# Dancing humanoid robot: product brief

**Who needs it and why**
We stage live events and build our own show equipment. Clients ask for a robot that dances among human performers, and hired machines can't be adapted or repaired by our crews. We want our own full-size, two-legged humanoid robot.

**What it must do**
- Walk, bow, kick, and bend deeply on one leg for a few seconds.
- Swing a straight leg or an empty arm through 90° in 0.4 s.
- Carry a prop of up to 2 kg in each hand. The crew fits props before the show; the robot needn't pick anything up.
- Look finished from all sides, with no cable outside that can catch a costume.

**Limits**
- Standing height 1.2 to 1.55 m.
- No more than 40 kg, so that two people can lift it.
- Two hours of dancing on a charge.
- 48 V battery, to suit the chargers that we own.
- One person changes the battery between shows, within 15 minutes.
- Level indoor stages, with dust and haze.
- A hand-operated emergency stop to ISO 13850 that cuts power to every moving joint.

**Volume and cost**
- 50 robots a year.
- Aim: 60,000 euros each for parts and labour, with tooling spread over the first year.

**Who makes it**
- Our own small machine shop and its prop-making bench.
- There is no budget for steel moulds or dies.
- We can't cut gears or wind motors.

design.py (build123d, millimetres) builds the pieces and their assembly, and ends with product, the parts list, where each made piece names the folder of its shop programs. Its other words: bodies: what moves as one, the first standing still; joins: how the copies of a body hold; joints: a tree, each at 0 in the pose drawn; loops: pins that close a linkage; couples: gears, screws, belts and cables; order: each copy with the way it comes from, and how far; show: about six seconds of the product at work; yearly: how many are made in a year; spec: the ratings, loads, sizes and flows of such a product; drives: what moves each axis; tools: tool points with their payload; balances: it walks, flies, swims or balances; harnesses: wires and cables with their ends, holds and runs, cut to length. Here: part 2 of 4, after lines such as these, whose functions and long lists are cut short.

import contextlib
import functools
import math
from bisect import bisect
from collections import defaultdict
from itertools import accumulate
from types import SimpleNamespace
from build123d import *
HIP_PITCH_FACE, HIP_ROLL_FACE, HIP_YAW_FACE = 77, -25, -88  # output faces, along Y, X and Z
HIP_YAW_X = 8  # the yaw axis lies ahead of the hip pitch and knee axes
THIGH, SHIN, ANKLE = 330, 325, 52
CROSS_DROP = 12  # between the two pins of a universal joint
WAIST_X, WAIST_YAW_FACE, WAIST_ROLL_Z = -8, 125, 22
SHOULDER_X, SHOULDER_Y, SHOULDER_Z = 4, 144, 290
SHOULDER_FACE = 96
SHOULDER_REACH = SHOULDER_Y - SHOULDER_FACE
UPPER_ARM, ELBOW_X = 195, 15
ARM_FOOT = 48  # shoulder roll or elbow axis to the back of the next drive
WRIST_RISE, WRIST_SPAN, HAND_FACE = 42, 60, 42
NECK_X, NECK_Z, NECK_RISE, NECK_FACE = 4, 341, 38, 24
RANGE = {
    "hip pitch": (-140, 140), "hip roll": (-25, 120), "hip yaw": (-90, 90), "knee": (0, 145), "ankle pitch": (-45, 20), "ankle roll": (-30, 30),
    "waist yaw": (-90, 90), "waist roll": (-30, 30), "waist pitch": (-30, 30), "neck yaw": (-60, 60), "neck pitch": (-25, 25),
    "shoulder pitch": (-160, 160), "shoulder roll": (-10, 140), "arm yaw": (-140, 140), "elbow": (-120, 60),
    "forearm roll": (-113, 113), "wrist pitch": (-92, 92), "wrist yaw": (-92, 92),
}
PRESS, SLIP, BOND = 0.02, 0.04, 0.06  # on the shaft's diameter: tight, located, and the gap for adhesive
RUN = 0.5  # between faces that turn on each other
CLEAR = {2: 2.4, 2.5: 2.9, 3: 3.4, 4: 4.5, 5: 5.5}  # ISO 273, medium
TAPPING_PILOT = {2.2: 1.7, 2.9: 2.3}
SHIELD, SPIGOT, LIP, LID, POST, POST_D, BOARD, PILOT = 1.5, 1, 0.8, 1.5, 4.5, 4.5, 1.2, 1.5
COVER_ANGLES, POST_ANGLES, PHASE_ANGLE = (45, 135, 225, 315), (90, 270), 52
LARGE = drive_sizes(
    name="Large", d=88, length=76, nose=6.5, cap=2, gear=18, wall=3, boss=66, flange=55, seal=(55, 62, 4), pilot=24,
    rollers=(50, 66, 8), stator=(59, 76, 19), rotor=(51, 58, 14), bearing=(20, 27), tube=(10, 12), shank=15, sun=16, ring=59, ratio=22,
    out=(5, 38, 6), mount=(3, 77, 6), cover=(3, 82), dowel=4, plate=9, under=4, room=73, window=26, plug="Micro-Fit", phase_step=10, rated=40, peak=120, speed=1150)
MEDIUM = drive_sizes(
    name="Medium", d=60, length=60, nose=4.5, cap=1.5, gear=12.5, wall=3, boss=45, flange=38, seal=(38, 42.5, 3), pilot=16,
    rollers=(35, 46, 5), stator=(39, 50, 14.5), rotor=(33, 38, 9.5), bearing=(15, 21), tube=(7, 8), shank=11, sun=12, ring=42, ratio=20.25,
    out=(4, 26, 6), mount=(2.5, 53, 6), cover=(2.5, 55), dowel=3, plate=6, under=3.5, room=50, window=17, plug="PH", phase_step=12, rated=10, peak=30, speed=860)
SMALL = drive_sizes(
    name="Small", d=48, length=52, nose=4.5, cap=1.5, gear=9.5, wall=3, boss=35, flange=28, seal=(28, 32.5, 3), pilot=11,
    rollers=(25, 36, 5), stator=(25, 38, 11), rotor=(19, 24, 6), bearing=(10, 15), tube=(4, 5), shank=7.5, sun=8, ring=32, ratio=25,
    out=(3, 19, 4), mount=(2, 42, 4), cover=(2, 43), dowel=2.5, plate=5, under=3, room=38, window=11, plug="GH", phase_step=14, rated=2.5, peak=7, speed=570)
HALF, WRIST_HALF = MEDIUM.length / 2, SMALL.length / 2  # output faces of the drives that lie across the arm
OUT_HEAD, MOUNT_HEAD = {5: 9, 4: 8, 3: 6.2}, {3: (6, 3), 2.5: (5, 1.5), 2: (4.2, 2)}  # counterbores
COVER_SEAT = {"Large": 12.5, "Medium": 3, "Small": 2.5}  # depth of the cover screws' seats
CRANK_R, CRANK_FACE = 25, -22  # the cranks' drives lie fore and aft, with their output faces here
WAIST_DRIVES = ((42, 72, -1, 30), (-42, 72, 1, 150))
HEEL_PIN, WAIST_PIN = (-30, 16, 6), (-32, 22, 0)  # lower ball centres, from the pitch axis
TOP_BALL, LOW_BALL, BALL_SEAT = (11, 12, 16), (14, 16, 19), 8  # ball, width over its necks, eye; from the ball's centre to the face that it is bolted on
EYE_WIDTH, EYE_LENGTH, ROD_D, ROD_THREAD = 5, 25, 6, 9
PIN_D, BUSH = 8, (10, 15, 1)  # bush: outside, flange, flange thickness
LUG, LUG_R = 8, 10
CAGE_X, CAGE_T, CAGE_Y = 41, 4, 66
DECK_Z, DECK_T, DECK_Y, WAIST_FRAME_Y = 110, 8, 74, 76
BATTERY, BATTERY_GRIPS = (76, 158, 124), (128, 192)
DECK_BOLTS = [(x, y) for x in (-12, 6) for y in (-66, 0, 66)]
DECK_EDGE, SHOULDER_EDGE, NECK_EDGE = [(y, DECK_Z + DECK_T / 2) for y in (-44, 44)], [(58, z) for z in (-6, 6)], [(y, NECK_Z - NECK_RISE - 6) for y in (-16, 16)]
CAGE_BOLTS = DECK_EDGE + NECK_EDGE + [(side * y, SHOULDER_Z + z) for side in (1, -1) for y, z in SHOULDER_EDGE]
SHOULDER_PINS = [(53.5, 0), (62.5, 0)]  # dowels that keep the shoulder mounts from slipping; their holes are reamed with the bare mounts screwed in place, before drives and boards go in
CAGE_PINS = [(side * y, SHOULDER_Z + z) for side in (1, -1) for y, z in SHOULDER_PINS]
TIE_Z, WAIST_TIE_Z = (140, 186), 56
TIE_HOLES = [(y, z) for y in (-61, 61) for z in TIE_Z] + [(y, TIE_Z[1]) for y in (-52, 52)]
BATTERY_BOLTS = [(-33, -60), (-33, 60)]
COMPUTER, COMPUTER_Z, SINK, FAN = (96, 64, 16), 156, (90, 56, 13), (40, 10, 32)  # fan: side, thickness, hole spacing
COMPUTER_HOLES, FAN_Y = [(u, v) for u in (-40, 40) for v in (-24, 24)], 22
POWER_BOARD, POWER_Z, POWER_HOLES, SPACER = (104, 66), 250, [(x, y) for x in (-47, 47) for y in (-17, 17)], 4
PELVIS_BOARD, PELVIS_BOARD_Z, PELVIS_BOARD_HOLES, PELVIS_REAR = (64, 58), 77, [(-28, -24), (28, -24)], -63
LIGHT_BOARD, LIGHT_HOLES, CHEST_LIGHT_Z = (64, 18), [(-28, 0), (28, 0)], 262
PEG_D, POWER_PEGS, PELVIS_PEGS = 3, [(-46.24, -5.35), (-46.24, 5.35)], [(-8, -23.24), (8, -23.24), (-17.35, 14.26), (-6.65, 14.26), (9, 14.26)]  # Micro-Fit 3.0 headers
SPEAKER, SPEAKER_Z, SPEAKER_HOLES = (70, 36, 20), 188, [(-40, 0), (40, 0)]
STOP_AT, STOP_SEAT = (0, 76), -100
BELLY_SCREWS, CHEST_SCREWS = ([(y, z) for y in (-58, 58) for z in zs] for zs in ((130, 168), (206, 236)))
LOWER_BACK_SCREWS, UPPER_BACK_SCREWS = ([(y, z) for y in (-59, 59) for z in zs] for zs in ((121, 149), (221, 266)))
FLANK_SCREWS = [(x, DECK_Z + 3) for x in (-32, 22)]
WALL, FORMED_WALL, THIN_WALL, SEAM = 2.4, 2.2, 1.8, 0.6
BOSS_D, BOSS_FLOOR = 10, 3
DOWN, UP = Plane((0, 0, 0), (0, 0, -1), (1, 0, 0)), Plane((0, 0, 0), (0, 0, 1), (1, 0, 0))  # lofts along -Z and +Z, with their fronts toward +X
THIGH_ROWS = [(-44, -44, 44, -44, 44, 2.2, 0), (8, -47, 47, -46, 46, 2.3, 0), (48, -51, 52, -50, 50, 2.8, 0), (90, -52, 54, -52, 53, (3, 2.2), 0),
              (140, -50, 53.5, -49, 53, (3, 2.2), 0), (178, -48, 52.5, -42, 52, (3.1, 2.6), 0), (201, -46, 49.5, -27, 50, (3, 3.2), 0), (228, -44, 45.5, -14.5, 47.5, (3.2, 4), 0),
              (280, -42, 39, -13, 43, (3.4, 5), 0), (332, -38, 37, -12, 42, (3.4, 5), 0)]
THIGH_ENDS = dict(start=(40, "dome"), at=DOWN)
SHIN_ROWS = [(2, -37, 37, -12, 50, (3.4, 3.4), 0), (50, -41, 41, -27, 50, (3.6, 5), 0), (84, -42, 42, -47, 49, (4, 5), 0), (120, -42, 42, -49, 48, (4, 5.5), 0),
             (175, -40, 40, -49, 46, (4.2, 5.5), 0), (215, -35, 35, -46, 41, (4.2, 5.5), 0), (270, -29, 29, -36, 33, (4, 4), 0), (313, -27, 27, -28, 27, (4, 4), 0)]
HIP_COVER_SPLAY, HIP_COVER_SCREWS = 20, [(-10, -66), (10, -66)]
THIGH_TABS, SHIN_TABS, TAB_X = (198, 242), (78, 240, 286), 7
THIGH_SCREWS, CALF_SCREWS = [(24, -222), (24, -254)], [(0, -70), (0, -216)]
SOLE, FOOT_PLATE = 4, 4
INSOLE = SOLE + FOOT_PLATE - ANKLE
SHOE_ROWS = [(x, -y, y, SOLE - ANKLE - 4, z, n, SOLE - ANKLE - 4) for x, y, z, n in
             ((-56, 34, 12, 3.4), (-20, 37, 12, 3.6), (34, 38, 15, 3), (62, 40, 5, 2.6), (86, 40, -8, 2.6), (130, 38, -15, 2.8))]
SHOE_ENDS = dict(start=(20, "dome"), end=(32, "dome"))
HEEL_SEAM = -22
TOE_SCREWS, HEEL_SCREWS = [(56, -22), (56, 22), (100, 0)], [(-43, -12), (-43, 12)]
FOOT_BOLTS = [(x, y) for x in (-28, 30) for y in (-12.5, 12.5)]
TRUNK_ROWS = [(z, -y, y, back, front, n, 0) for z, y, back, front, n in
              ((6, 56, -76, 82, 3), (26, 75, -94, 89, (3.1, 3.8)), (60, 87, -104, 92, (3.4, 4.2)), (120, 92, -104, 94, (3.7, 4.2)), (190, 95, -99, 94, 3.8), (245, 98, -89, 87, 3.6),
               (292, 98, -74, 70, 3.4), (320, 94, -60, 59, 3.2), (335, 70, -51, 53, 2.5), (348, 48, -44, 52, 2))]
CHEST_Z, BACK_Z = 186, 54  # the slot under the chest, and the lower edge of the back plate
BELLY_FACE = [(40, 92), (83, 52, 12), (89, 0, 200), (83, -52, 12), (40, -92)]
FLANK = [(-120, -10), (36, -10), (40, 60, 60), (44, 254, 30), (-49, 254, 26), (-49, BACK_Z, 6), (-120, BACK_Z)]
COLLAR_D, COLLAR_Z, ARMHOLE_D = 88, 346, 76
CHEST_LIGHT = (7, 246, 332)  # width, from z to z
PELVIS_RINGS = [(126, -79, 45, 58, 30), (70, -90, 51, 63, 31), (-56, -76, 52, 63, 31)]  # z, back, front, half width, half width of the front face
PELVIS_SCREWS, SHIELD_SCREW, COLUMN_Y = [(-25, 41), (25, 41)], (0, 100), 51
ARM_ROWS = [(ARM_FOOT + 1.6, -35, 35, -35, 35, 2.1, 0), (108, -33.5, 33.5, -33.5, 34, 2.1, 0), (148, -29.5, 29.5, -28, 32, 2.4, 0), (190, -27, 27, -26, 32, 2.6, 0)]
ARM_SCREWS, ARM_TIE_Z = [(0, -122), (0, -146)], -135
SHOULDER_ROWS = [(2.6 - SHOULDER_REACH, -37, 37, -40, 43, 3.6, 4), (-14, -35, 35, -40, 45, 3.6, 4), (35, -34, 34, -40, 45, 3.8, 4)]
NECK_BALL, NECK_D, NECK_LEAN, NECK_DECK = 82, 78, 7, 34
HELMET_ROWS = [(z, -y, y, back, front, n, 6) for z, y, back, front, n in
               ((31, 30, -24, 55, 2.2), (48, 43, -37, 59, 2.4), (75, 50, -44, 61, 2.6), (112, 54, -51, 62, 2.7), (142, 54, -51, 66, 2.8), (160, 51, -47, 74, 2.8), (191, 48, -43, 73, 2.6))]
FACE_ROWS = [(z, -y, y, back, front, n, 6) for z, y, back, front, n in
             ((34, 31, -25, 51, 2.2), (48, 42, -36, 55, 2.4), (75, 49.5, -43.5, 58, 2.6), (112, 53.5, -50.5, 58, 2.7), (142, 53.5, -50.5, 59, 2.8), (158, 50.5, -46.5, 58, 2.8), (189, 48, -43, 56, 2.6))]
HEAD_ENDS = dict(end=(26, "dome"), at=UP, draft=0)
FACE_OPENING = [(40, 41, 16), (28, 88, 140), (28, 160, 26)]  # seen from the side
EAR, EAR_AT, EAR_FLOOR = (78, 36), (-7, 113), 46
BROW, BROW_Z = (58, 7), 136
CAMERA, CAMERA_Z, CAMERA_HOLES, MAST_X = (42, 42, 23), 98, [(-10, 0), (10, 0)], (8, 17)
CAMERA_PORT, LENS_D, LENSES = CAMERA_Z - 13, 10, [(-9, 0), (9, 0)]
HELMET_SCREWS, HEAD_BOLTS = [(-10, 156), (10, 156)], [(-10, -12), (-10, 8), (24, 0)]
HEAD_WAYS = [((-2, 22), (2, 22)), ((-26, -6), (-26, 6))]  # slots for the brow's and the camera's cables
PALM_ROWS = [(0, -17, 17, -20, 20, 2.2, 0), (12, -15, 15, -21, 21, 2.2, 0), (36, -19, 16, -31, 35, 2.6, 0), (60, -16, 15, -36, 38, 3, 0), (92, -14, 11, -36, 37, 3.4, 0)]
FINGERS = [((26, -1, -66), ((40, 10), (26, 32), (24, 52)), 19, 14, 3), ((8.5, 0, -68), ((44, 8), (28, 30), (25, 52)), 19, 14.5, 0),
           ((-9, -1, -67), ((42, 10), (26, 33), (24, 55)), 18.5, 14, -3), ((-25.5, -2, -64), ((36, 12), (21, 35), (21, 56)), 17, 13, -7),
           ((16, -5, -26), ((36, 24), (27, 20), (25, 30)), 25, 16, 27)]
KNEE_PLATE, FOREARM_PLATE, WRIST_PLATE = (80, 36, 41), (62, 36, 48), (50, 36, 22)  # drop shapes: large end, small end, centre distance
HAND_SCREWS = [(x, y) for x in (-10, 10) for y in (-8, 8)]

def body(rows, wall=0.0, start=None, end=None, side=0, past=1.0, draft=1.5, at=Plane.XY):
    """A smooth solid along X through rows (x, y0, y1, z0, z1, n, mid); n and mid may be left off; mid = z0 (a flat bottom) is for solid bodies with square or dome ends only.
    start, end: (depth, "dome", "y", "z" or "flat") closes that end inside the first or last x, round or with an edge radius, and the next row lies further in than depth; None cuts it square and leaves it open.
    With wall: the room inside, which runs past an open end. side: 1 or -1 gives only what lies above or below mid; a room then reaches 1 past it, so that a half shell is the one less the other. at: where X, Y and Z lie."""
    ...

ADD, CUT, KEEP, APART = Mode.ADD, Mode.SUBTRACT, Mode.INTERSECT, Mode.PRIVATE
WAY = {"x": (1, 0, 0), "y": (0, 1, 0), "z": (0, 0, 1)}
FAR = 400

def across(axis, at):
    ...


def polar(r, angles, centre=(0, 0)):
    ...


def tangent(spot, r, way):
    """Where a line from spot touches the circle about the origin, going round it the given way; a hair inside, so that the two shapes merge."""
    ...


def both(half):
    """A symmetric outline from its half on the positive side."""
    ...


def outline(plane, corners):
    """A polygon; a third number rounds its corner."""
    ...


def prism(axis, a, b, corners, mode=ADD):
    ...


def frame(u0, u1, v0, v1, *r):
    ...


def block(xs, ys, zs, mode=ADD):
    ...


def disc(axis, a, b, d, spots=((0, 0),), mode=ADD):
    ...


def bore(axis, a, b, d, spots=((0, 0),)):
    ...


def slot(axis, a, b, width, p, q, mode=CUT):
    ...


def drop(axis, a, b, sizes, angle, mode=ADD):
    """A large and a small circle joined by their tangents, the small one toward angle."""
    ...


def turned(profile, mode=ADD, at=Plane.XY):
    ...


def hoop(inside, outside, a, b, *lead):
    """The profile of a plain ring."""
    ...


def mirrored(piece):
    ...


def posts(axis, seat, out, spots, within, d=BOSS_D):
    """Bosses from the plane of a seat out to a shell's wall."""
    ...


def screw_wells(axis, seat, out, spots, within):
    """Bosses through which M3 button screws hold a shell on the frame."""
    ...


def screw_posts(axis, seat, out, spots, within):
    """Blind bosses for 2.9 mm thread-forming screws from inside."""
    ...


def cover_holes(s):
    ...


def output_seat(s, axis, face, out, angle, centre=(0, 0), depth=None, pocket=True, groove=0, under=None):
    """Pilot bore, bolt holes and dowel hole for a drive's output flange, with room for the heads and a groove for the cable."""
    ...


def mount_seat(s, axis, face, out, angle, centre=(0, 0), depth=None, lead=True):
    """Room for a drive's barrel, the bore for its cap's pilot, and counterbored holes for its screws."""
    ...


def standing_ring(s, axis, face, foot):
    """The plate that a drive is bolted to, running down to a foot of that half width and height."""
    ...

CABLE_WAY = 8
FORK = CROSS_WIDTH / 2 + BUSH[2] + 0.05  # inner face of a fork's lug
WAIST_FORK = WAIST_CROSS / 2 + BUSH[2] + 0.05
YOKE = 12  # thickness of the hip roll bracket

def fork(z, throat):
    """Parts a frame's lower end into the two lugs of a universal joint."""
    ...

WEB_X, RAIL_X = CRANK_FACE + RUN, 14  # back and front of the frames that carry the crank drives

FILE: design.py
def make_waist_base():
    """The roll fork on the yaw drive, with a horn at the back for the two rods."""
    x, y, z = WAIST_PIN
    half, z = y - BALL_SEAT, z + WAIST_ROLL_Z + CROSS_DROP
    with BuildPart() as part:
        disc("z", 0, LARGE.plate, 84)
        prism("x", WAIST_FORK, WAIST_FORK + LUG, both([(half, LARGE.plate), (half, LARGE.plate + 3), (LUG_R - 1, WAIST_ROLL_Z + LUG_R, 9)]))
        prism("y", -half, half, [(-WAIST_FORK, LARGE.plate), (-WAIST_FORK, z + 6, 5), (x - 6, z + 6, 5), (x - 6, LARGE.plate)])
        output_seat(LARGE, "z", 0, 1, 90, groove=32)
        bore("x", -FAR, FAR, BUSH[0], [(0, WAIST_ROLL_Z)])
        bore("y", -half, half, 5, [(x, z)])
    return part.part


def make_waist_frame():
    with BuildPart() as part:
        prism("x", WEB_X, RAIL_X, both([(FORK + LUG, -LUG_R), (FORK + LUG, 24, 10), (WAIST_FRAME_Y, 44, 26), (WAIST_FRAME_Y, DECK_Z)]))
        prism("y", -FAR, FAR, [(WEB_X, DECK_Z), (WEB_X, 36), (-LUG_R, 14, 20), (-LUG_R, -LUG_R, 9.5), (LUG_R, -LUG_R, 9.5), (LUG_R, 14, 20), (RAIL_X, 24), (RAIL_X, DECK_Z)], KEEP)
        for y, z, _, window in WAIST_DRIVES:
            mount_seat(MEDIUM, "x", CRANK_FACE, -1, window, (y, z))
        fork(0, 26)
        slot("x", -FAR, FAR, 12, (0, 82), (0, 91))  # cable way
        bore("x", -FAR, FAR, 5, both([(5, WAIST_TIE_Z)]))  # for a cable tie
        bore("z", DECK_Z, DECK_Z - 12, 4, DECK_BOLTS)
    return part.part


def make_battery_deck():
    with BuildPart() as deck:
        prism("z", DECK_Z, DECK_Z + DECK_T, frame(-CAGE_X, CAGE_X, -DECK_Y, DECK_Y, 3))
        for side in (1, -1):
            prism("z", DECK_Z, FAR, frame(-26, 26, side * 9, side * 56, 8), CUT)
            bore("x", side * CAGE_X, side * (CAGE_X - 12), 4, DECK_EDGE)
            bore("y", side * DECK_Y, side * (DECK_Y - 9), 3, FLANK_SCREWS)
        bore("z", DECK_Z, FAR, CLEAR[4], DECK_BOLTS + BATTERY_BOLTS)
        bore("z", DECK_Z + 4, FAR, OUT_HEAD[4], DECK_BOLTS)
    return deck.part


def at_height(spots, z):
    return [(u, z + v) for u, v in spots]


def cage_plate(windows, clear, tapped):
    """Drawn flat: X is the robot's Y, and Y its height."""
    with BuildPart() as plate:
        prism("z", 0, CAGE_T, frame(-CAGE_Y, CAGE_Y, DECK_Z - 3, SHOULDER_Z + 14, 5))
        bore("z", 0, CAGE_T, CLEAR[4], CAGE_BOLTS)
        bore("z", 0, CAGE_T, 4 + SLIP, CAGE_PINS)
        for window in windows:
            prism("z", 0, CAGE_T, frame(*window, 5), CUT)
        for d, spots in clear + tapped:
            bore("z", 0, CAGE_T, d, spots)
    return plate.part


def make_front_cage_plate():
    windows = [(-46, 46, 126, 166), (14, 48, 214, 288), (-48, -14, 214, 288)]
    return cage_plate(windows, [(CLEAR[3], BELLY_SCREWS + CHEST_SCREWS)], [(3, at_height(SPEAKER_HOLES, SPEAKER_Z) + [(0, CHEST_LIGHT_Z + u) for u, _ in LIGHT_HOLES])])


def make_back_cage_plate():
    """The 8 mm holes let a driver through to the screws of the chest and belly plates."""
    windows = [(-30, 30, 128, 184), (-38, 38, 204, 272), (24, 50, 280, 299), (-50, -24, 280, 299)]
    clear = [(8, BELLY_SCREWS + CHEST_SCREWS), (4, TIE_HOLES), (CLEAR[3], at_height(COMPUTER_HOLES, COMPUTER_Z))]
    return cage_plate(windows, clear, [(3, LOWER_BACK_SCREWS + UPPER_BACK_SCREWS + at_height(POWER_HOLES, POWER_Z))])


def make_shoulder_mount():
    """Drawn about the shoulder's height; turned over, it serves the right side."""
    with BuildPart() as part:
        disc("y", 50, SHOULDER_FACE - RUN, MEDIUM.d + 6, [(SHOULDER_X, 0)])
        prism("y", 50, CAGE_Y, [(-CAGE_X, -12), (-16, -34, 10), (22, -34, 10), (CAGE_X, -12), (CAGE_X, 12), (22, 34, 10), (-16, 34, 10), (-CAGE_X, 12)])
        mount_seat(MEDIUM, "y", SHOULDER_FACE, 1, 180, (SHOULDER_X, 0))
        bore("x", -CAGE_X, CAGE_X, 4, SHOULDER_EDGE)
        bore("x", -CAGE_X, CAGE_X, 4 - PRESS, SHOULDER_PINS)
    return part.part


def make_neck_deck():
    face = NECK_Z - NECK_RISE
    with BuildPart() as part:
        prism("z", face - 11, face - RUN, frame(-CAGE_X, CAGE_X, -28, 28, 5))
        mount_seat(SMALL, "z", face, 1, 180, (NECK_X, 0))
        for side in (1, -1):
            bore("x", side * CAGE_X, side * (CAGE_X - 12), 4, NECK_EDGE)
    return part.part


def fan_holes():
    step = FAN[2] / 2
    return [(side * FAN_Y + k * step, k * step) for side in (1, -1) for k in (1, -1)]


def make_heat_sink():
    """Fins across the width, with lands for the screws; the fans blow down between them."""
    width, height, thick = SINK
    with BuildPart() as sink:
        block((-width / 2, width / 2), (-height / 2, height / 2), (0, 3))
        block((-width / 2, width / 2), (-19.5, 19.5), (3, thick))
        for y in (-10.5, -3.5, 3.5, 10.5):
            block((-FAR, FAR), (y - 2.5, y + 2.5), (3, FAR), CUT)
        bore("z", 0, thick, CLEAR[3], COMPUTER_HOLES)
        bore("z", thick - 10, thick, 3, fan_holes())
    return sink.part


def make_shoulder_bracket():
    """From the pitch drive's output round to the roll drive's."""
    face = -SHOULDER_REACH
    with BuildPart() as part:
        prism("y", face, face + MEDIUM.plate, [(HALF, -20), (HALF, 20), (18, 20, 20), (0, 29, 20), (-27, 24, 22), (-27, -24, 22), (0, -29, 20), (18, -20, 20)])
        prism("x", HALF, HALF + MEDIUM.plate, [(face, -20), (20, -20, 19.5), (20, 20, 19.5), (face, 20)])
        turned(hoop(ARMHOLE_D - 2, 120, -3, 0), CUT, across("y", face))
        output_seat(MEDIUM, "y", face, 1, 0, pocket=False)
        output_seat(MEDIUM, "x", HALF, 1, 180, groove=34)
        slot("x", HALF, FAR, CABLE_WAY, (-37, 0), (-30, 0))
    return part.part


def rear_seat(top, well):
    """Takes a medium drive by its cover: a recess, and four long screws from above."""
    bore("z", -ARM_FOOT - SPIGOT, -ARM_FOOT, MEDIUM.d + 0.1)
    bore("z", -ARM_FOOT, top, CLEAR[2.5], cover_holes(MEDIUM))
    bore("z", -ARM_FOOT + 3, top, well, cover_holes(MEDIUM))


def make_arm_root():
    """Carries the roll drive in a saddle, and the yaw drive under it."""
    with BuildPart() as part:
        disc("z", -ARM_FOOT - SPIGOT, -14, 70)
        block((HALF - MEDIUM.nose, FAR), (-FAR, FAR), (-38, 0), CUT)
        prism("z", -38, -14, [(x, y) for y, x in both([tangent((30, HALF - MEDIUM.nose), 35, -1), (30, HALF - MEDIUM.nose)])])
        standing_ring(MEDIUM, "x", HALF, (18, -35))
        block((HALF - MEDIUM.nose, HALF - RUN), (-18, 18), (-38, -35))
        mount_seat(MEDIUM, "x", HALF, 1, 270, depth=70)
        rear_seat(-10, 7)
        prism("z", -FAR, 0, frame(-32, 12, -12, 12, 8), CUT)  # cable way
    return part.part


@functools.cache
def make_left_elbow_bracket():
    face, elbow = -ARM_FOOT - MEDIUM.length, (ELBOW_X, -UPPER_ARM)
    with BuildPart() as part:
        prism("z", face, -172, [(-22, -22, 17), (20, -22, 15), (20, 22), (-22, 22, 11)])
        bore("y", -FAR, FAR, MEDIUM.mount_d + 1, [elbow])
        prism("y", 22, HALF - RUN, [(-4, -172), (-4, -150, 6), (20, -150, 6), (20, -172)])
        disc("y", HALF - MEDIUM.nose, HALF - RUN, MEDIUM.mount_d, [elbow])
        mount_seat(MEDIUM, "y", HALF, 1, 105, elbow)
        output_seat(MEDIUM, "z", face, -1, 270, depth=70)
        slot("y", -FAR, 0, 16, (4, -162), (4, -190))  # cable way
        bore("y", -FAR, 0, 3, ARM_SCREWS)
        bore("y", -FAR, 0, 5, both([(4.5, ARM_TIE_Z)]))  # for a cable tie
    return part.part


def make_right_elbow_bracket():
    return mirrored(make_left_elbow_bracket())


def make_forearm_bracket():
    with BuildPart() as part:
        prism("z", -ARM_FOOT - SPIGOT, -32, [(-31.5, -31.5, 31), (31.5, -31.5, 31), (31.5, 14, 24), (24, HALF), (-24, HALF), (-31.5, 14, 24)])
        prism("y", -FAR, FAR, both([(19, -32), (33, -44), (33, -60)]), KEEP)
        drop("y", HALF, HALF + MEDIUM.plate, FOREARM_PLATE, 270)
        block((-FAR, FAR), (20, 31.5), (-FAR, -ARM_FOOT), CUT)
        output_seat(MEDIUM, "y", HALF, 1, 270, groove=55)
        bore("y", HALF, FAR, CABLE_WAY, [(0, -55)])
        rear_seat(-30, 5)
        bore("z", -ARM_FOOT, -32, 40)
    return part.part


def knuckle(base, rise, face, d=0):
    """Stands on the output of the drive base, and carries a small drive across it in a saddle; with d its foot is a round cuff."""
    back, front, foot = face - SMALL.length + 0.1, face - SMALL.nose, (16, -rise)
    with BuildPart() as part:
        if d:
            disc("z", -rise, -14, d)
            prism("z", -rise, -14, both([tangent((24, front), d / 2, -1), (24, front)]))
        else:
            prism("y", back + 4, front, both([foot, tangent(foot, SMALL.mount_d / 2, 1)]))
        block((-FAR, FAR), (back, front), (-rise, -14), KEEP)
        standing_ring(SMALL, "y", face, foot)
        mount_seat(SMALL, "y", face, 1, 270)
        output_seat(base, "z", -rise, 1, 270, depth=rise - 10, groove=-back - 6.5)
    return part.part


def make_wrist_knuckle():
    return knuckle(MEDIUM, WRIST_RISE, WRIST_HALF, MEDIUM.d)


def make_neck_knuckle():
    return knuckle(SMALL, NECK_RISE, NECK_FACE)


@functools.cache
def make_left_wrist_link():
    """From the pitch drive's output to a sleeve round the yaw drive."""
    outer = WRIST_HALF + SMALL.plate
    with BuildPart() as part:
        prism("y", WRIST_HALF, outer, [(-25.5, 25, 24), (25, 25, 24), (25, -20, 40), (10, -WRIST_SPAN), (-25.5, -WRIST_SPAN)])
        prism("x", RUN - WRIST_HALF, 10, [(-27, -WRIST_SPAN - 27, 26), (outer, -WRIST_SPAN - 27, 27), (outer, -WRIST_SPAN + 26), (-27, -WRIST_SPAN + 26, 26)])
        mount_seat(SMALL, "x", -WRIST_HALF, -1, 60, (0, -WRIST_SPAN))
        output_seat(SMALL, "y", WRIST_HALF, 1, 270, groove=29)
        bore("y", WRIST_HALF, FAR, CABLE_WAY, [(0, -29)])
    return part.part


def make_right_wrist_link():
    return mirrored(make_left_wrist_link())


def make_hand_bracket():
    outer = -WRIST_HALF - SMALL.plate
    with BuildPart() as part:
        prism("x", outer, -WRIST_HALF, both([(25, 24, 22), (18, -32), (18, -HAND_FACE)]))
        prism("z", -HAND_FACE, -32, [(outer, -18), (26, -18, 16), (26, 18, 16), (outer, 18)])
        output_seat(SMALL, "x", -WRIST_HALF, -1, 270)
        bore("z", -HAND_FACE, 0, CLEAR[3], HAND_SCREWS)
        prism("z", 4 - HAND_FACE, -32, frame(-16, 18, -14, 14, 6), CUT)
    return part.part


def make_neck_bracket():
    outer = NECK_FACE + SMALL.plate
    with BuildPart() as part:
        prism("y", NECK_FACE, outer, both([(15, NECK_DECK), (15, -15, 14.5)]))
        prism("z", NECK_DECK - 6, NECK_DECK, [(-15, outer), (-15, -18, 5), (30, -18, 14), (30, 8, 10), (15, 18, 9), (15, outer)])
        output_seat(SMALL, "y", NECK_FACE, 1, 90, groove=40)
        slot("z", NECK_DECK - 8, FAR, CABLE_WAY, (0, 22), (0, 40))
        bore("z", 0, FAR, 3, HEAD_BOLTS)
    return part.part


def make_head_frame():
    """A mast for the camera, the brow's light board and the helmet."""
    foot = NECK_DECK + 2
    with BuildPart() as part:
        prism("z", foot, foot + 4, frame(-21, 30, -17, 15, 5))
        block((-21, -17), (-3, 3), (foot, 57))  # post for a cable tie
        prism("x", *MAST_X, both([(14, foot), (14, 66), (33, BROW_Z - 12), (33, BROW_Z + 8), (16, 163)]))
        prism("y", -3, 0, [(-14, foot), (MAST_X[0], foot), (MAST_X[0], 66), (-14, foot + 4)])
        slot("x", 0, FAR, 10, (-4, CAMERA_PORT), (4, CAMERA_PORT))
        bore("z", 0, foot + 4, CLEAR[3], HEAD_BOLTS)
        bore("x", 0, FAR, CLEAR[3], at_height(CAMERA_HOLES, CAMERA_Z))
        bore("x", *MAST_X, 4, HELMET_SCREWS + at_height(LIGHT_HOLES, BROW_Z))  # for M3 inserts
    return part.part


def flat_board(size, holes, pegs=()):
    with BuildPart() as board:
        prism("z", 0, 1.6, frame(-size[0] / 2, size[0] / 2, -size[1] / 2, size[1] / 2))
        bore("z", 0, 1.6, 3.2, holes)
        if pegs:
            bore("z", 0, 1.6, PEG_D, pegs)
    return board.part


def make_power_board():
    return flat_board(POWER_BOARD, POWER_HOLES, POWER_PEGS)


def make_pelvis_board():
    return flat_board(PELVIS_BOARD, PELVIS_BOARD_HOLES, PELVIS_PEGS)


def make_light_board():
    return flat_board(LIGHT_BOARD, LIGHT_HOLES)


# ---------------------------------------------------------------- Leg shells

KNEE_ROOM = LARGE.mount_d + 3
KNEE_AT = (-HIP_YAW_X, -THIGH)
THIGH_TOP = HIP_YAW_FACE - SEAM
TONGUE = 15  # half width of the tongues that lie over the knee


@functools.cache
def thigh_body(wall=0.0):
    return body(THIGH_ROWS, wall, **THIGH_ENDS)


@functools.cache
def shin_body(wall=0.0, side=0):
    fuller = 1 + wall / 26  # keeps the wall even round the corners
    return body([(*row, tuple(n * fuller for n in powers), mid) for *row, powers, mid in SHIN_ROWS], wall, side=side, draft=2.5, at=DOWN)


def side_seats(rows, stations, depth):
    """(y, z) of the spot faces under the screws that hold a front shell on the tabs of its back shell."""
    seats = []
    for d in stations:
        a, b = next((a, b) for a, b in zip(rows, rows[1:]) if a[0] <= d < b[0])
        for k, inward in ((1, depth), (2, -depth)):
            seats.append((round(a[k] + (b[k] - a[k]) * (d - a[0]) / (b[0] - a[0]) + inward, 1), -d))
    return seats


THIGH_SEATS, SHIN_SEATS = side_seats(THIGH_ROWS, THIGH_TABS, 0.8), side_seats(SHIN_ROWS, SHIN_TABS, 1.1)
# The edges to which the shells are trimmed, seen from the side and from the front.
HIP_INNER_TRIM = [(-60, 60), (19, 60), (19, 32), (29, 6, 40), (41, -26, 30), (34, -66, 30), (21, HIP_YAW_FACE - 1), (-60, HIP_YAW_FACE - 1)]
HIP_OUTER_TRIM = [(-60, 60), (19, 60), (19, 0, 30), (-24, -30, 10), (-24, HIP_YAW_FACE - 1), (-60, HIP_YAW_FACE - 1)]
ANKLE_TRIM = [(-9, -330), (-9, -309), (13, -309, 8), (20, -283, 8), (60, -267), (60, -330)]
THIGH_TONGUE = [(TONGUE, -THIGH - 10), (TONGUE + 3, -THIGH + 28, 14), (TONGUE + 11, -THIGH + 46, 5), (50, -THIGH + 46), (50, -THIGH - 10)]
SHIN_TONGUE = [(TONGUE - 4, 10), (TONGUE + 5, -30, 14), (36, -60, 6), (50, -60), (50, 10)]


def side_holes(seats):
    for y, z in seats:
        out = math.copysign(1, y)
        bore("y", y, y + out * 5, 5, [(TAB_X, z)])
        bore("y", y, y - out * 5, 2.5, [(TAB_X, z)])


def side_tabs(seats, shape, depth):
    """Tabs that reach forward under the rim of the front shell."""
    for y, z in seats:
        out = math.copysign(1, y)
        ys, zs = (y - out * depth, y + out * 5), (z - 7, z + 7)
        add(block((-7, -SEAM - 1), ys, zs, APART) & shape(WALL / 2))
        add(block((-7, TAB_X + 6), ys, zs, APART) & shape(FORMED_WALL + 0.05))
        bore("y", y, y - out * 8, TAPPING_PILOT[2.2], [(TAB_X, z)])


@functools.cache
def make_left_hip_cover():
    """The top of the thigh. It stays with the roll bracket, so that the leg can turn under it."""
    splay = Rot(0, 0, HIP_COVER_SPLAY)
    with BuildPart() as cover:
        add(splay * thigh_body())
        add(splay * thigh_body(WALL), mode=CUT)
        block((-FAR, FAR), (-FAR, FAR), (HIP_YAW_FACE, FAR), KEEP)
        prism("y", -FAR, 0, HIP_INNER_TRIM, CUT)
        prism("y", 0, FAR, HIP_OUTER_TRIM, CUT)
        screw_posts("x", HIP_ROLL_FACE + YOKE - HIP_YAW_X, 1, HIP_COVER_SCREWS, splay * thigh_body(WALL / 2))
    return cover.part


def make_right_hip_cover():
    return mirrored(make_left_hip_cover())


@functools.cache
def make_left_hip_guard():
    """A hood over the cable behind the hip, drawn on the roll drive with X toward the drive's window."""
    front, back, seat = -LARGE.nose - RUN, -LARGE.length, COVER_SEAT["Large"] - LARGE.length - RUN
    with BuildPart() as guard:
        prism("z", back, front, [(33, -22), (63, -22, 12), (63, 22, 12), (33, 22)])
        prism("z", back + WALL, front - WALL, [(0, WALL - 22), (63 - WALL, WALL - 22, 12 - WALL), (63 - WALL, 22 - WALL, 12 - WALL), (0, 22 - WALL)], CUT)
        bore("z", seat, front, LARGE.d + BOND)
        bore("z", back, seat, LARGE.room + 3 + BOND)
        slot("z", front - WALL, front, CABLE_WAY, (30, 15.4), (49.3, 15.4))  # cable way
    return guard.part


def make_right_hip_guard():
    return mirrored(make_left_hip_guard())


@functools.cache
def make_left_thigh_shell():
    with BuildPart() as shell:
        add(thigh_body())
        add(thigh_body(FORMED_WALL), mode=CUT)
        block((0, FAR), (-FAR, FAR), (4 - THIGH, THIGH_TOP), KEEP)
        bore("y", -FAR, FAR, KNEE_ROOM, [KNEE_AT])
        for side in (1, -1):
            prism("x", -FAR, FAR, [(side * y, *rest) for y, *rest in THIGH_TONGUE], CUT)
        side_holes(THIGH_SEATS)
    return shell.part


def make_right_thigh_shell():
    return mirrored(make_left_thigh_shell())


@functools.cache
def make_left_thigh_back():
    """Scooped above the knee, so that the calf folds into it."""
    with BuildPart() as shell:
        add(thigh_body())
        add(thigh_body(WALL), mode=CUT)
        block((-FAR, -SEAM), (-FAR, FAR), (-THIGH + 50, THIGH_TOP), KEEP)
        side_tabs(THIGH_SEATS, thigh_body, 6)
        screw_wells("x", -HIP_YAW_X, -1, THIGH_SCREWS, thigh_body(WALL / 2))
    return shell.part


def make_right_thigh_back():
    return mirrored(make_left_thigh_back())


def make_shin_shell():
    with BuildPart() as shell:
        add(shin_body(0, 1))
        add(shin_body(FORMED_WALL, 1), mode=CUT)
        prism("y", -FAR, FAR, ANKLE_TRIM, CUT)
        bore("y", -FAR, FAR, KNEE_ROOM)
        for side in (1, -1):
            prism("x", -FAR, FAR, [(side * y, *rest) for y, *rest in SHIN_TONGUE], CUT)
        side_holes(SHIN_SEATS)
    return shell.part


def make_calf_shell():
    with BuildPart() as shell:
        add(shin_body())
        add(shin_body(WALL), mode=CUT)
        prism("y", -FAR, FAR, [(-SEAM, -60), (-60, -60), (-60, -224), (-27, -224, 8), (-10, -298), (-SEAM, -298)], KEEP)
        side_tabs(SHIN_SEATS, shin_body, 5.5)
        screw_wells("x", CRANK_FACE + RUN, -1, CALF_SCREWS, shin_body(WALL / 2))
    return shell.part


def dome(d, height, edge, mode=ADD):
    """A round cap on z = 0 with a slight crown and a rounded rim."""
    revolve(outline(Plane.XZ, [(0, 0), (d / 2, 0), (d / 2, height * 0.7, edge), (d / 4, height, d), (0, height)]), Axis.Z, mode=mode)


def make_inner_knee_cap():
    """A cup over the knee drive's cover, with a raised rib toward the thigh."""
    with BuildPart() as cap:
        dome(LARGE.d, 4, 2)
        turned(hoop(LARGE.room + 6, LARGE.d, -9, 0))
        block((0, FAR), (-12, 12), (-FAR, 0), CUT)  # cable way
        slot("z", 1, 7, 10, (0, 0), (36, 0), ADD)
        fillet(cap.edges().group_by(Axis.Z)[-1], 2)
    return cap.part


def make_outer_knee_cap():
    return side_cap(KNEE_PLATE, 6, (18, 47))


def make_knee_guard():
    """A band on the knee drive that closes the gap between the two tongues."""
    with BuildPart() as guard:
        disc("y", -TONGUE, TONGUE, LARGE.d + 3.6)
        bore("y", -TONGUE, TONGUE, LARGE.d + BOND)
        prism("y", -FAR, FAR, [(0, 0), *polar(90, (15, -45, -105))], KEEP)
    return guard.part


@functools.cache
def shoe_body(wall=0.0):
    rows = [(x + wall * ((k == 0) - (k == len(SHOE_ROWS) - 1)), y0 + wall, y1 - wall, z0 - wall, z1 - wall, n, mid - wall) for k, (x, y0, y1, z0, z1, n, mid) in enumerate(SHOE_ROWS)]
    return body(rows, **SHOE_ENDS)


def shoe(xs, screws):
    with BuildPart() as upper:
        add(shoe_body())
        add(shoe_body(WALL), mode=CUT)
        block(xs, (-FAR, FAR), (SOLE - ANKLE, FAR), KEEP)
        prism("y", -FAR, FAR, [(-70, -8), (-36, -8, 10), (0, -9.5, 20), (35, -9.5, 10), (46, 30), (-70, 30)], CUT)
        screw_posts("z", INSOLE, 1, screws, shoe_body(WALL / 2)) if xs[1] > 0 else heel_ledge(screws)
    return upper.part


def heel_ledge(screws):
    for x, y in screws:
        add(block((x - 20, x + 4), (y - math.copysign(4, y), 3 * y), (INSOLE, INSOLE + 9), APART) & shoe_body(WALL / 2))
    bore("z", INSOLE, INSOLE + 9, TAPPING_PILOT[2.9], screws)


def make_shoe_toe():
    return shoe((HEEL_SEAM + SEAM, FAR), TOE_SCREWS)


def make_shoe_heel():
    return shoe((-FAR, HEEL_SEAM), HEEL_SCREWS)


def make_sole():
    with BuildPart() as sole:
        prism("z", 0, SOLE, [(-56, -34, 25), (60, -41, 200), (130, -38, 34), (130, 38, 34), (60, 41, 200), (-56, 34, 25)])
        bore("z", 0, SOLE, 8, TOE_SCREWS + HEEL_SCREWS)
        bore("z", 0, SOLE, 11, FOOT_BOLTS)
    return sole.part


# ---------------------------------------------------------------- Pelvis and trunk shells


@functools.cache
def pelvis_body(wall=0.0):
    """A faceted belt whose front and back run on down and round the hip drives."""
    with BuildPart() as whole:
        rings = []
        for z, back, front, y, face in PELVIS_RINGS:
            half = [(front - wall, face - wall / 2, 12 - wall), (front - 30 - wall / 2, y - wall, 14 - wall), (back + 12 + wall / 2, y - wall, 10 - wall), (back + wall, y - 18 - wall / 2, 10 - wall)]
            rings.append(outline(across("z", z), half + [(x, -v, r) for x, v, r in half[::-1]]))
        loft(rings, ruled=True)
        prism("y", -FAR, FAR, [(-102, 140), (-102 + wall, 90), (-58 + wall, -50 + wall, 50 - wall), (50 - wall, -50 + wall, 49 - wall), (54 - wall, 140)], KEEP)
    return whole.part


def pelvis_shell(xs):
    add(pelvis_body())
    add(pelvis_body(WALL), mode=CUT)
    prism("y", -FAR, FAR, [(-100, 118), (70, 108), (70, 150), (-100, 150)], CUT)
    for side in (1, -1):
        prism("x", -FAR, FAR, [(side * y, *rest) for y, *rest in ((22, -70), (24, 14, 80), (44, 60, 20), (90, 88), (90, -70))], CUT)
    block(xs, (-FAR, FAR), (-FAR, FAR), KEEP)


def make_pelvis_shield():
    with BuildPart() as shell:
        pelvis_shell((WAIST_X + 16, FAR))
        x, z = SHIELD_SCREW
        for side in (1, -1):  # tabs that the back shell covers
            add(block((WAIST_X + 16, 20), (side * COLUMN_Y, side * 70), (z - 6, z + 6), APART) & pelvis_body(WALL / 2))
            block((x - 6, 18), (side * COLUMN_Y, side * (COLUMN_Y + BOSS_FLOOR)), (z - 6, z + 6))
            bore("y", 0, side * (COLUMN_Y + BOSS_FLOOR), CLEAR[3], [SHIELD_SCREW])
    return shell.part


def make_pelvis_back():
    with BuildPart() as shell:
        pelvis_shell((-FAR, WAIST_X + 16 - SEAM))
        screw_wells("x", PELVIS_REAR, -1, PELVIS_SCREWS, pelvis_body(WALL / 2))
    return shell.part


@functools.cache
def trunk_body(wall=0.0):
    rows = []
    for k, (z, y0, y1, x0, x1, n, mid) in enumerate(TRUNK_ROWS):
        inset = wall * {0: 2.5, 1: 1.2}.get(k, 1)  # keeps the wall's thickness where the hem draws in
        rows.append((z + wall * {0: -1, 7: -0.8, 8: -0.8, 9: 1}.get(k, 0), y0 + inset * 1.1, y1 - inset * 1.1, x0 + inset, x1 - inset, n, mid))
    return body(rows, at=UP, draft=0)


@functools.cache
def trunk_skin():
    with BuildPart() as skin:
        add(trunk_body())
        add(trunk_body(WALL), mode=CUT)
        bore("z", SHOULDER_Z, FAR, COLLAR_D, [(NECK_X, 0)])
        turned(hoop(0, NECK_D + 3, 0, 60), CUT, Plane(Pos(NECK_X, 0, NECK_Z) * Rot(0, NECK_LEAN + RANGE["neck pitch"][1], 0)))  # room to nod
        for side in (1, -1):
            bore("y", side * 70, side * FAR, ARMHOLE_D, [(SHOULDER_X, SHOULDER_Z)])
    return skin.part


def flank_zone(more, mode):
    with BuildSketch(across("y", -FAR)) as zone:
        add(outline(Plane.XY, FLANK))
        if more:
            offset(amount=more)
    extrude(zone.sketch, 2 * FAR, dir=WAY["y"], mode=mode)


def trunk_panel(xs, zs):
    add(trunk_skin())
    block(xs, (-FAR, FAR), zs, KEEP)
    flank_zone(SEAM, CUT)


def chest_light_zone(more, mode):
    width, low, high = CHEST_LIGHT
    return slot("x", 30, FAR, width + 2 * more, (0, low), (0, high), mode)


def make_chest_plate():
    with BuildPart() as shell:
        trunk_panel((SHOULDER_X + SEAM / 2, FAR), (CHEST_Z + SEAM, FAR))
        prism("x", 60, FAR, [(-56, CHEST_Z - 1), (56, CHEST_Z - 1), (60, CHEST_Z + 10), (36, CHEST_Z + 6, 60), (-36, CHEST_Z + 6, 60), (-60, CHEST_Z + 10)], CUT)  # air inlet
        chest_light_zone(0.1, CUT)
        prism("y", -FAR, FAR, [(0, COLLAR_Z), (34, COLLAR_Z), (60, COLLAR_Z - 9), (60, FAR), (0, FAR)], CUT)  # blunts the collar's rim
        screw_posts("x", CAGE_X + CAGE_T + 0.1, 1, CHEST_SCREWS, trunk_body(WALL / 2))  # the print stands 0.1 proud
    return shell.part


def make_chest_light_bar():
    with BuildPart() as bar:
        add(trunk_body(-0.6))
        add(trunk_body(WALL + 1), mode=CUT)
        chest_light_zone(0, KEEP)
    return bar.part


@functools.cache
def belly_body(wall=0.0):
    with BuildPart() as whole:
        add(trunk_body(wall))
        prism("z", -FAR, CHEST_Z + wall, [(20, 110), *[(x - wall * 1.1, y - math.copysign(wall / 2, y) * bool(y), *r) for x, y, *r in BELLY_FACE], (20, -110)], KEEP)
    return whole.part


def make_belly_plate():
    with BuildPart() as shell:
        add(belly_body())
        add(belly_body(WALL), mode=CUT)
        prism("x", 0, FAR, both([(91.4, 0), (87.8, CHEST_Z + 4)]), KEEP)  # blunts the edges
        flank_zone(SEAM, CUT)
        screw_posts("x", CAGE_X + CAGE_T, 1, BELLY_SCREWS, belly_body(WALL / 2))
    return shell.part


def make_upper_back():
    with BuildPart() as shell:
        trunk_panel((-FAR, SHOULDER_X - SEAM / 2), (CHEST_Z + SEAM, COLLAR_Z))
        screw_wells("x", -CAGE_X - CAGE_T, -1, UPPER_BACK_SCREWS, trunk_body(WALL / 2))
    return shell.part


def make_lower_back():
    with BuildPart() as shell:
        trunk_panel((-FAR, -40), (BACK_Z - 10, CHEST_Z))
        screw_wells("x", -CAGE_X - CAGE_T, -1, LOWER_BACK_SCREWS, trunk_body(WALL / 2))
        posts("x", STOP_SEAT + 3, -1, [STOP_AT], trunk_body(WALL / 2), 32)
        bore("x", STOP_SEAT, -FAR, 27, [STOP_AT])
        bore("x", -60, -FAR, 16.3, [STOP_AT])
        for z in range(COMPUTER_Z - 20, COMPUTER_Z + 21, 8):  # grille over the fans
            slot("x", -FAR, -60, 4, (-38, z), (38, z))
    return shell.part


@functools.cache
def make_left_flank():
    with BuildPart() as shell:
        add(trunk_skin())
        flank_zone(0, KEEP)
        block((-FAR, FAR), (SEAM / 2, FAR), (-FAR, FAR), KEEP)
        screw_wells("y", DECK_Y, 1, FLANK_SCREWS, trunk_body(WALL / 2))
        for z in BATTERY_GRIPS:  # finger holes at the battery's grips
            prism("y", 60, FAR, frame(-18, 6, z, z + 20, 5), CUT)
        slot("y", 60, FAR, 4, (-20, 168), (8, 168))  # window of the charge light
        for x in range(-40, 30, 10):  # vents
            slot("y", 60, FAR, 3, (x, 70), (x, 92))
    return shell.part


def make_right_flank():
    return mirrored(make_left_flank())


# ---------------------------------------------------------------- Head


@functools.cache
def face_body(wall=0.0):
    return body(FACE_ROWS, wall, **HEAD_ENDS)


def face_zone(less, mode):
    (x0, z0, r0), (x1, z1, r1), (x2, z2, r2) = FACE_OPENING
    return prism("y", -FAR, FAR, [(FAR, z0 + less), (x0 + less * 0.7, z0 + less, r0 - less), (x1 + less, z1, r1 - less), (x2 + less, z2 - less, r2 - less), (FAR, z2 - less)], mode)


NECK_AXIS = Plane.XY.rotated((0, NECK_LEAN, 0))


def ear_zone(a, b, more, mode, at=EAR_AT):
    half = (EAR[0] - EAR[1]) / 2
    return slot("y", a, b, EAR[1] + 2 * more, (at[0], at[1] - half), (at[0], at[1] + half), mode)


def make_helmet():
    with BuildPart() as helmet:
        add(body(HELMET_ROWS, **HEAD_ENDS))
        add(face_zone(0, APART) - face_body(1.6), mode=CUT)  # ledge for the visor
        add(face_body(2.8), mode=CUT)
        face_zone(3, CUT)
        prism("y", -FAR, FAR, [(-70, 72), (0, 50, 100), (48, 32), (80, 32), (80, 0), (-70, 0)], CUT)  # jaw line
        turned(hoop(0, NECK_D + 3, 0, 74), CUT, Plane(Pos(1, 0, 0) * NECK_AXIS.location))
        for side in (1, -1):
            add(ear_zone(side * (EAR_FLOOR - THIN_WALL), side * 70, THIN_WALL, APART) & face_body(1.2))
            ear_zone(side * EAR_FLOOR, side * 70, 0.3, CUT)
            ear_zone(side * 30, side * 70, -5, CUT)
        screw_wells("x", MAST_X[0], -1, HELMET_SCREWS, face_body(1.2))
    return helmet.part


def brow_zone(more, mode):
    half = (BROW[0] - BROW[1]) / 2
    slot("x", 30, FAR, BROW[1] + 2 * more, (-half, BROW_Z), (half, BROW_Z), mode)


def make_visor():
    with BuildPart() as visor:
        add(face_body())
        add(face_body(1.55), mode=CUT)
        face_zone(0.3, KEEP)
        brow_zone(0.1, CUT)
        bore("x", 30, FAR, LENS_D, at_height(LENSES, CAMERA_Z))  # the camera looks through these
    return visor.part


def make_brow_light_bar():
    with BuildPart() as bar:
        add(face_body(-1))
        add(face_body(2.8), mode=CUT)
        brow_zone(0, KEEP)
    return bar.part


def make_ear_panel():
    with BuildPart() as ear:
        ear_zone(0, 12, 0, ADD, (0, 0))
        with Locations((0, 8.5 - 150, 0)):
            Sphere(150, mode=KEEP)
        bore("y", 0, 12, 1.5, [(0, z) for z in (-6, 0, 6)])  # vents for the camera's heat
    return ear.part

def make_neck_sleeve():
    """Nods with the head; its ball end turns in the collar."""
    with BuildPart() as sleeve:
        with BuildSketch(Plane(NECK_AXIS.origin, NECK_AXIS.x_dir, -NECK_AXIS.y_dir)) as half:
            for less, mode in ((0, ADD), (1.6, CUT)):
                Circle(NECK_BALL / 2 - less, mode=mode)
                Rectangle(NECK_D - 2 * less, 72, align=(Align.CENTER, Align.MIN), mode=mode)
            Rectangle(FAR, FAR, align=(Align.MIN, Align.CENTER), mode=KEEP)
        revolve(half.sketch, Axis(NECK_AXIS.origin, NECK_AXIS.z_dir))
        prism("y", -FAR, FAR, [(-60, -2), (60, -18), (60, -60), (-60, -60)], CUT)
        add(turned(hoop(0, NECK_D - 1.6, 0, 72), APART, NECK_AXIS) & disc("z", NECK_DECK, NECK_DECK + 2, 100, mode=APART))
        bore("z", NECK_DECK, NECK_DECK + 2, CLEAR[3], HEAD_BOLTS)
        for p, q in HEAD_WAYS:
            slot("z", NECK_DECK, NECK_DECK + 2, 9, p, q)
    return sleeve.part


# ---------------------------------------------------------------- Arm shells and hands


@functools.cache
def make_left_shoulder_cover():
    """A round cheek before the roll drive, running back to the armhole."""
    with BuildPart() as cover:
        add(body(SHOULDER_ROWS, end=(34, "z"), at=Plane.YZ, draft=0))
        block((-FAR, -6), (-FAR, FAR), (-FAR, FAR), CUT)
        prism("x", -FAR, HALF + RUN, [(0, 0), *polar(150, (186, 270, 0, 122))], CUT)  # the arm's swing
        bore("x", -FAR, HALF + RUN, MEDIUM.mount_d + 1.4)
        slot("y", -FAR, -30, 57, (-60, 0), (0, 0))
        slot("x", -FAR, HALF + MEDIUM.plate, 41, (-60, 0), (0, 0))
        slot("x", HALF, 42, 16, (-36, 0), (0, 0))  # cable way
    return cover.part


def make_right_shoulder_cover():
    return mirrored(make_left_shoulder_cover())


@functools.cache
def make_left_arm_shell():
    with BuildPart() as shell:
        add(body(ARM_ROWS, at=DOWN, draft=0))
        add(body(ARM_ROWS, THIN_WALL, at=DOWN, draft=0), mode=CUT)
        bore("y", -FAR, FAR, MEDIUM.mount_d + 2, [(ELBOW_X, -UPPER_ARM)])
        bore("y", 18, FAR, 104, [(ELBOW_X, -UPPER_ARM)])
        screw_wells("y", -22, -1, ARM_SCREWS, body(ARM_ROWS, THIN_WALL / 2, at=DOWN, draft=0))
    return shell.part


def make_right_arm_shell():
    return mirrored(make_left_arm_shell())


def make_elbow_cap():
    with BuildPart() as cap:
        dome(53, 3, 1.5)
    return cap.part


def side_cap(plate, height, way=None):
    """A pillow over a bracket's screws, hollow where the cable runs: way is that hollow's width and length."""
    with BuildPart() as cap:
        drop("z", 0, height, plate, 0)
        fillet(cap.edges().group_by(Axis.Z)[-1], height - 1.5)
        if way:
            slot("z", 0, height - 1.2, way[0], (0, 0), (way[1], 0))
    return cap.part


def make_forearm_cover():
    return side_cap(FOREARM_PLATE, 5, (16, 54))


def make_wrist_cover():
    return side_cap(WRIST_PLATE, 4.5, (14, 29))


def make_wrist_cheek():
    return side_cap(WRIST_PLATE, 4)


def make_wrist_cap():
    return side_cap((32, 22, 20), 3)


def make_wrist_lid():
    with BuildPart() as cap:
        dome(SMALL.d, 4, 2)
    return cap.part


def finger(root, bones, thick, thin, spread):
    points = [Vector(root)]
    for k, (length, curl) in enumerate(bones):
        points.append(points[-1] + Vector(0, 0, -length).rotate(Axis.X, -curl).rotate(Axis.Y, -spread * (1 - k / 2)))
    line = Edge.make_spline(points)
    rings = []
    steps = [(k / 6 * (1 - thin / 2 / line.length), (thick + (thin - thick) * k / 6) / 2) for k in range(7)]
    steps += [(1 - thin / 2 / line.length * (1 - math.sin(a)), thin / 2 * math.cos(a)) for a in map(math.radians, (30, 55, 75))]
    for t, r in steps:
        way = line.tangent_at(t)
        with BuildSketch(Plane(line.position_at(t), way.cross(Vector(1, 0, 0)), way)) as ring:
            Circle(r)
        rings.append(ring.sketch)
    loft(rings)


@functools.cache
def make_left_hand():
    with BuildPart() as hand:
        add(body(PALM_ROWS, end=(18, "dome"), at=DOWN, draft=0))
        for digit in FINGERS:
            finger(*digit)
        bore("z", 0, -6, 4, HAND_SCREWS)  # for M3 inserts
    return hand.part


def make_right_hand():
    return mirrored(make_left_hand())


# ---------------------------------------------------------------- Other bought parts

CAP_HEAD = {2: (3.8, 2, 1.5), 2.5: (4.5, 2.5, 2), 3: (5.5, 3, 2.5), 5: (8.5, 5, 4)}  # ISO 4762: diameter, height, key
BUTTON_HEAD = {2.5: (4.7, 1.4, 1.5), 3: (5.7, 1.65, 2), 4: (7.6, 2.2, 2.5), 5: (9.5, 2.75, 3)}  # ISO 7380
PAN_HEAD = {2.2: (4.2, 1.8, 1.4), 2.9: (5.5, 2.4, 2)}


def screw(heads, d, length):
    across_head, high, key = heads[d]
    crown = [(across_head, high, 0.2)] if heads is CAP_HEAD else [(across_head, 0.2 * high), (0.8 * across_head, 0.7 * high), (1.3 * key, high)]
    with BuildPart() as part:
        turned([(0, -length), (d, -length, d / 10), (d, 0), (across_head, 0), *crown, (0, high)])
        prism("z", 0.4 * high, high, polar(key / math.sqrt(3), range(0, 360, 60)), CUT)
    return part.part


def pin(d, length):
    with BuildPart() as part:
        turned([(0, 0), (d, 0, d / 10), (d, length, d / 10), (0, length)])
    return part.part


def make_bush():
    outside, flange, thick = BUSH
    with BuildPart() as part:
        turned([(PIN_D + SLIP, thick), (flange, thick), (flange, 0), (outside + PRESS, 0), (outside + PRESS, thick - LUG, 0.3), (PIN_D + SLIP, thick - LUG)])
    return part.part


def rod_eye(sizes):
    """A slim pattern, made to order; the ball turns about X, and the tapped shank points to -Z."""
    ball, _, eye = sizes
    with BuildPart() as part:
        disc("x", -EYE_WIDTH / 2, EYE_WIDTH / 2, eye)
        turned([(0, -6), (4.6, -6), (4.6, -9), (8, -14), (8, -EYE_LENGTH), (0, -EYE_LENGTH)])
        turned_ball(ball + SLIP, CUT)
        bore("z", -EYE_LENGTH, ROD_THREAD + 1.5 - EYE_LENGTH, 5)
    return part.part


def turned_ball(d, mode=ADD):
    Sphere(d / 2, rotation=(0, 90, 0), mode=mode)


def rod_ball(sizes):
    """With its conical spacer toward +X, which spreads the rod's moment on the aluminium."""
    ball, width, _ = sizes
    with BuildPart() as part:
        turned_ball(ball)
        turned([(0, -FAR), (7, -FAR), (7, BALL_SEAT - 1.8), (10, BALL_SEAT - 0.4), (10, BALL_SEAT), (0, BALL_SEAT)], at=Plane.YZ)
        bore("x", -FAR, BALL_SEAT - width, 2 * ball)
        bore("x", -width, width, 5.05)
    return part.part


CLIP_WALL = 0.5


def cable_clip(d):
    """Its foot is on z = 0 and the bundle runs along X; its hinge and latch are left out"""
    with BuildPart() as part:
        prism("x", -2.5, 2.5, both([(3.7, 0), (3.7, CLIP_WALL), (d / 2 + CLIP_WALL, CLIP_WALL), (d / 2 + CLIP_WALL, d + 2 * CLIP_WALL, d / 2)]))
        bore("x", -2.5, 2.5, d, [(0, CLIP_WALL + d / 2)])
    return part.part


def make_battery():
    depth, width, height = BATTERY
    with BuildPart() as pack:
        prism("y", -width / 2, width / 2, frame(-depth / 2, depth / 2, 0, height, 3))
        for z in BATTERY_GRIPS:
            prism("y", -width / 2 - 6, width / 2 + 6, frame(-20, 8, z - DECK_Z - DECK_T - 2, z - DECK_Z - DECK_T + 22, 5))
        bore("z", 0, 10, 4, BATTERY_BOLTS)
    return pack.part


def unit_box(sizes, radius):
    prism("z", 0, sizes[2], frame(-sizes[0] / 2, sizes[0] / 2, -sizes[1] / 2, sizes[1] / 2, radius))


def make_computer():
    with BuildPart() as part:
        unit_box(COMPUTER, 3)
        bore("z", 0, COMPUTER[2], 3, COMPUTER_HOLES)
    return part.part


def make_fan():
    side, thick, holes = FAN
    with BuildPart() as fan:
        unit_box((side, side, thick), 3)
        turned(hoop(18, side - 2, 0, thick), CUT)
        with Locations((0, 0, thick / 2)):
            with PolarLocations(13.8, 7):
                Box(11.2, 8, 0.8, rotation=(35, 0, 0))
        bore("z", 0, thick, CLEAR[3], polar(holes / math.sqrt(2), COVER_ANGLES))
    return fan.part


def make_camera():
    with BuildPart() as part:
        unit_box(CAMERA, 8)
        bore("z", 0, 5, 3, CAMERA_HOLES)
        bore("z", CAMERA[2] - 1, CAMERA[2], LENS_D, LENSES)
    return part.part


def make_speaker():
    with BuildPart() as part:
        unit_box(SPEAKER, 6)
        slot("z", 0, 2, 10, *SPEAKER_HOLES, ADD)
        slot("z", SPEAKER[2] - 2, SPEAKER[2], 26, (-15, 0), (15, 0))
        bore("z", 0, 2, CLEAR[3], SPEAKER_HOLES)
    return part.part


def make_stop_button():
    with BuildPart() as part:
        turned([(0, -22), (15, -22), (15, -10), (16, -10), (16, 0), (20, 0), (20, 2), (12, 2), (12, 5), (24, 5), (24, 11, 2), (0, 11)])
    return part.part


def make_stop_nut():
    with BuildPart() as part:
        prism("z", 0, 3, polar(11, range(0, 360, 60)))
        bore("z", 0, 3, 16)
    return part.part


# ---------------------------------------------------------------- Layout
# The robot is put together below in the order in which the shop builds it. These lists take up what is placed.

PLACES, BODIES = defaultdict(list), defaultdict(list)
JOINS, JOINTS, COUPLES, LOOPS, DRIVES, TOOLS, ORDER = [], [], [], [], [], [], []
BENCH = [ORDER]  # the order's steps, and those of each group that is being built aside
LINKS, UNITS, STANCE, CLIPS = {}, {}, {}, {}
X, Y, Z = (Vector(WAY[axis]) for axis in "xyz")
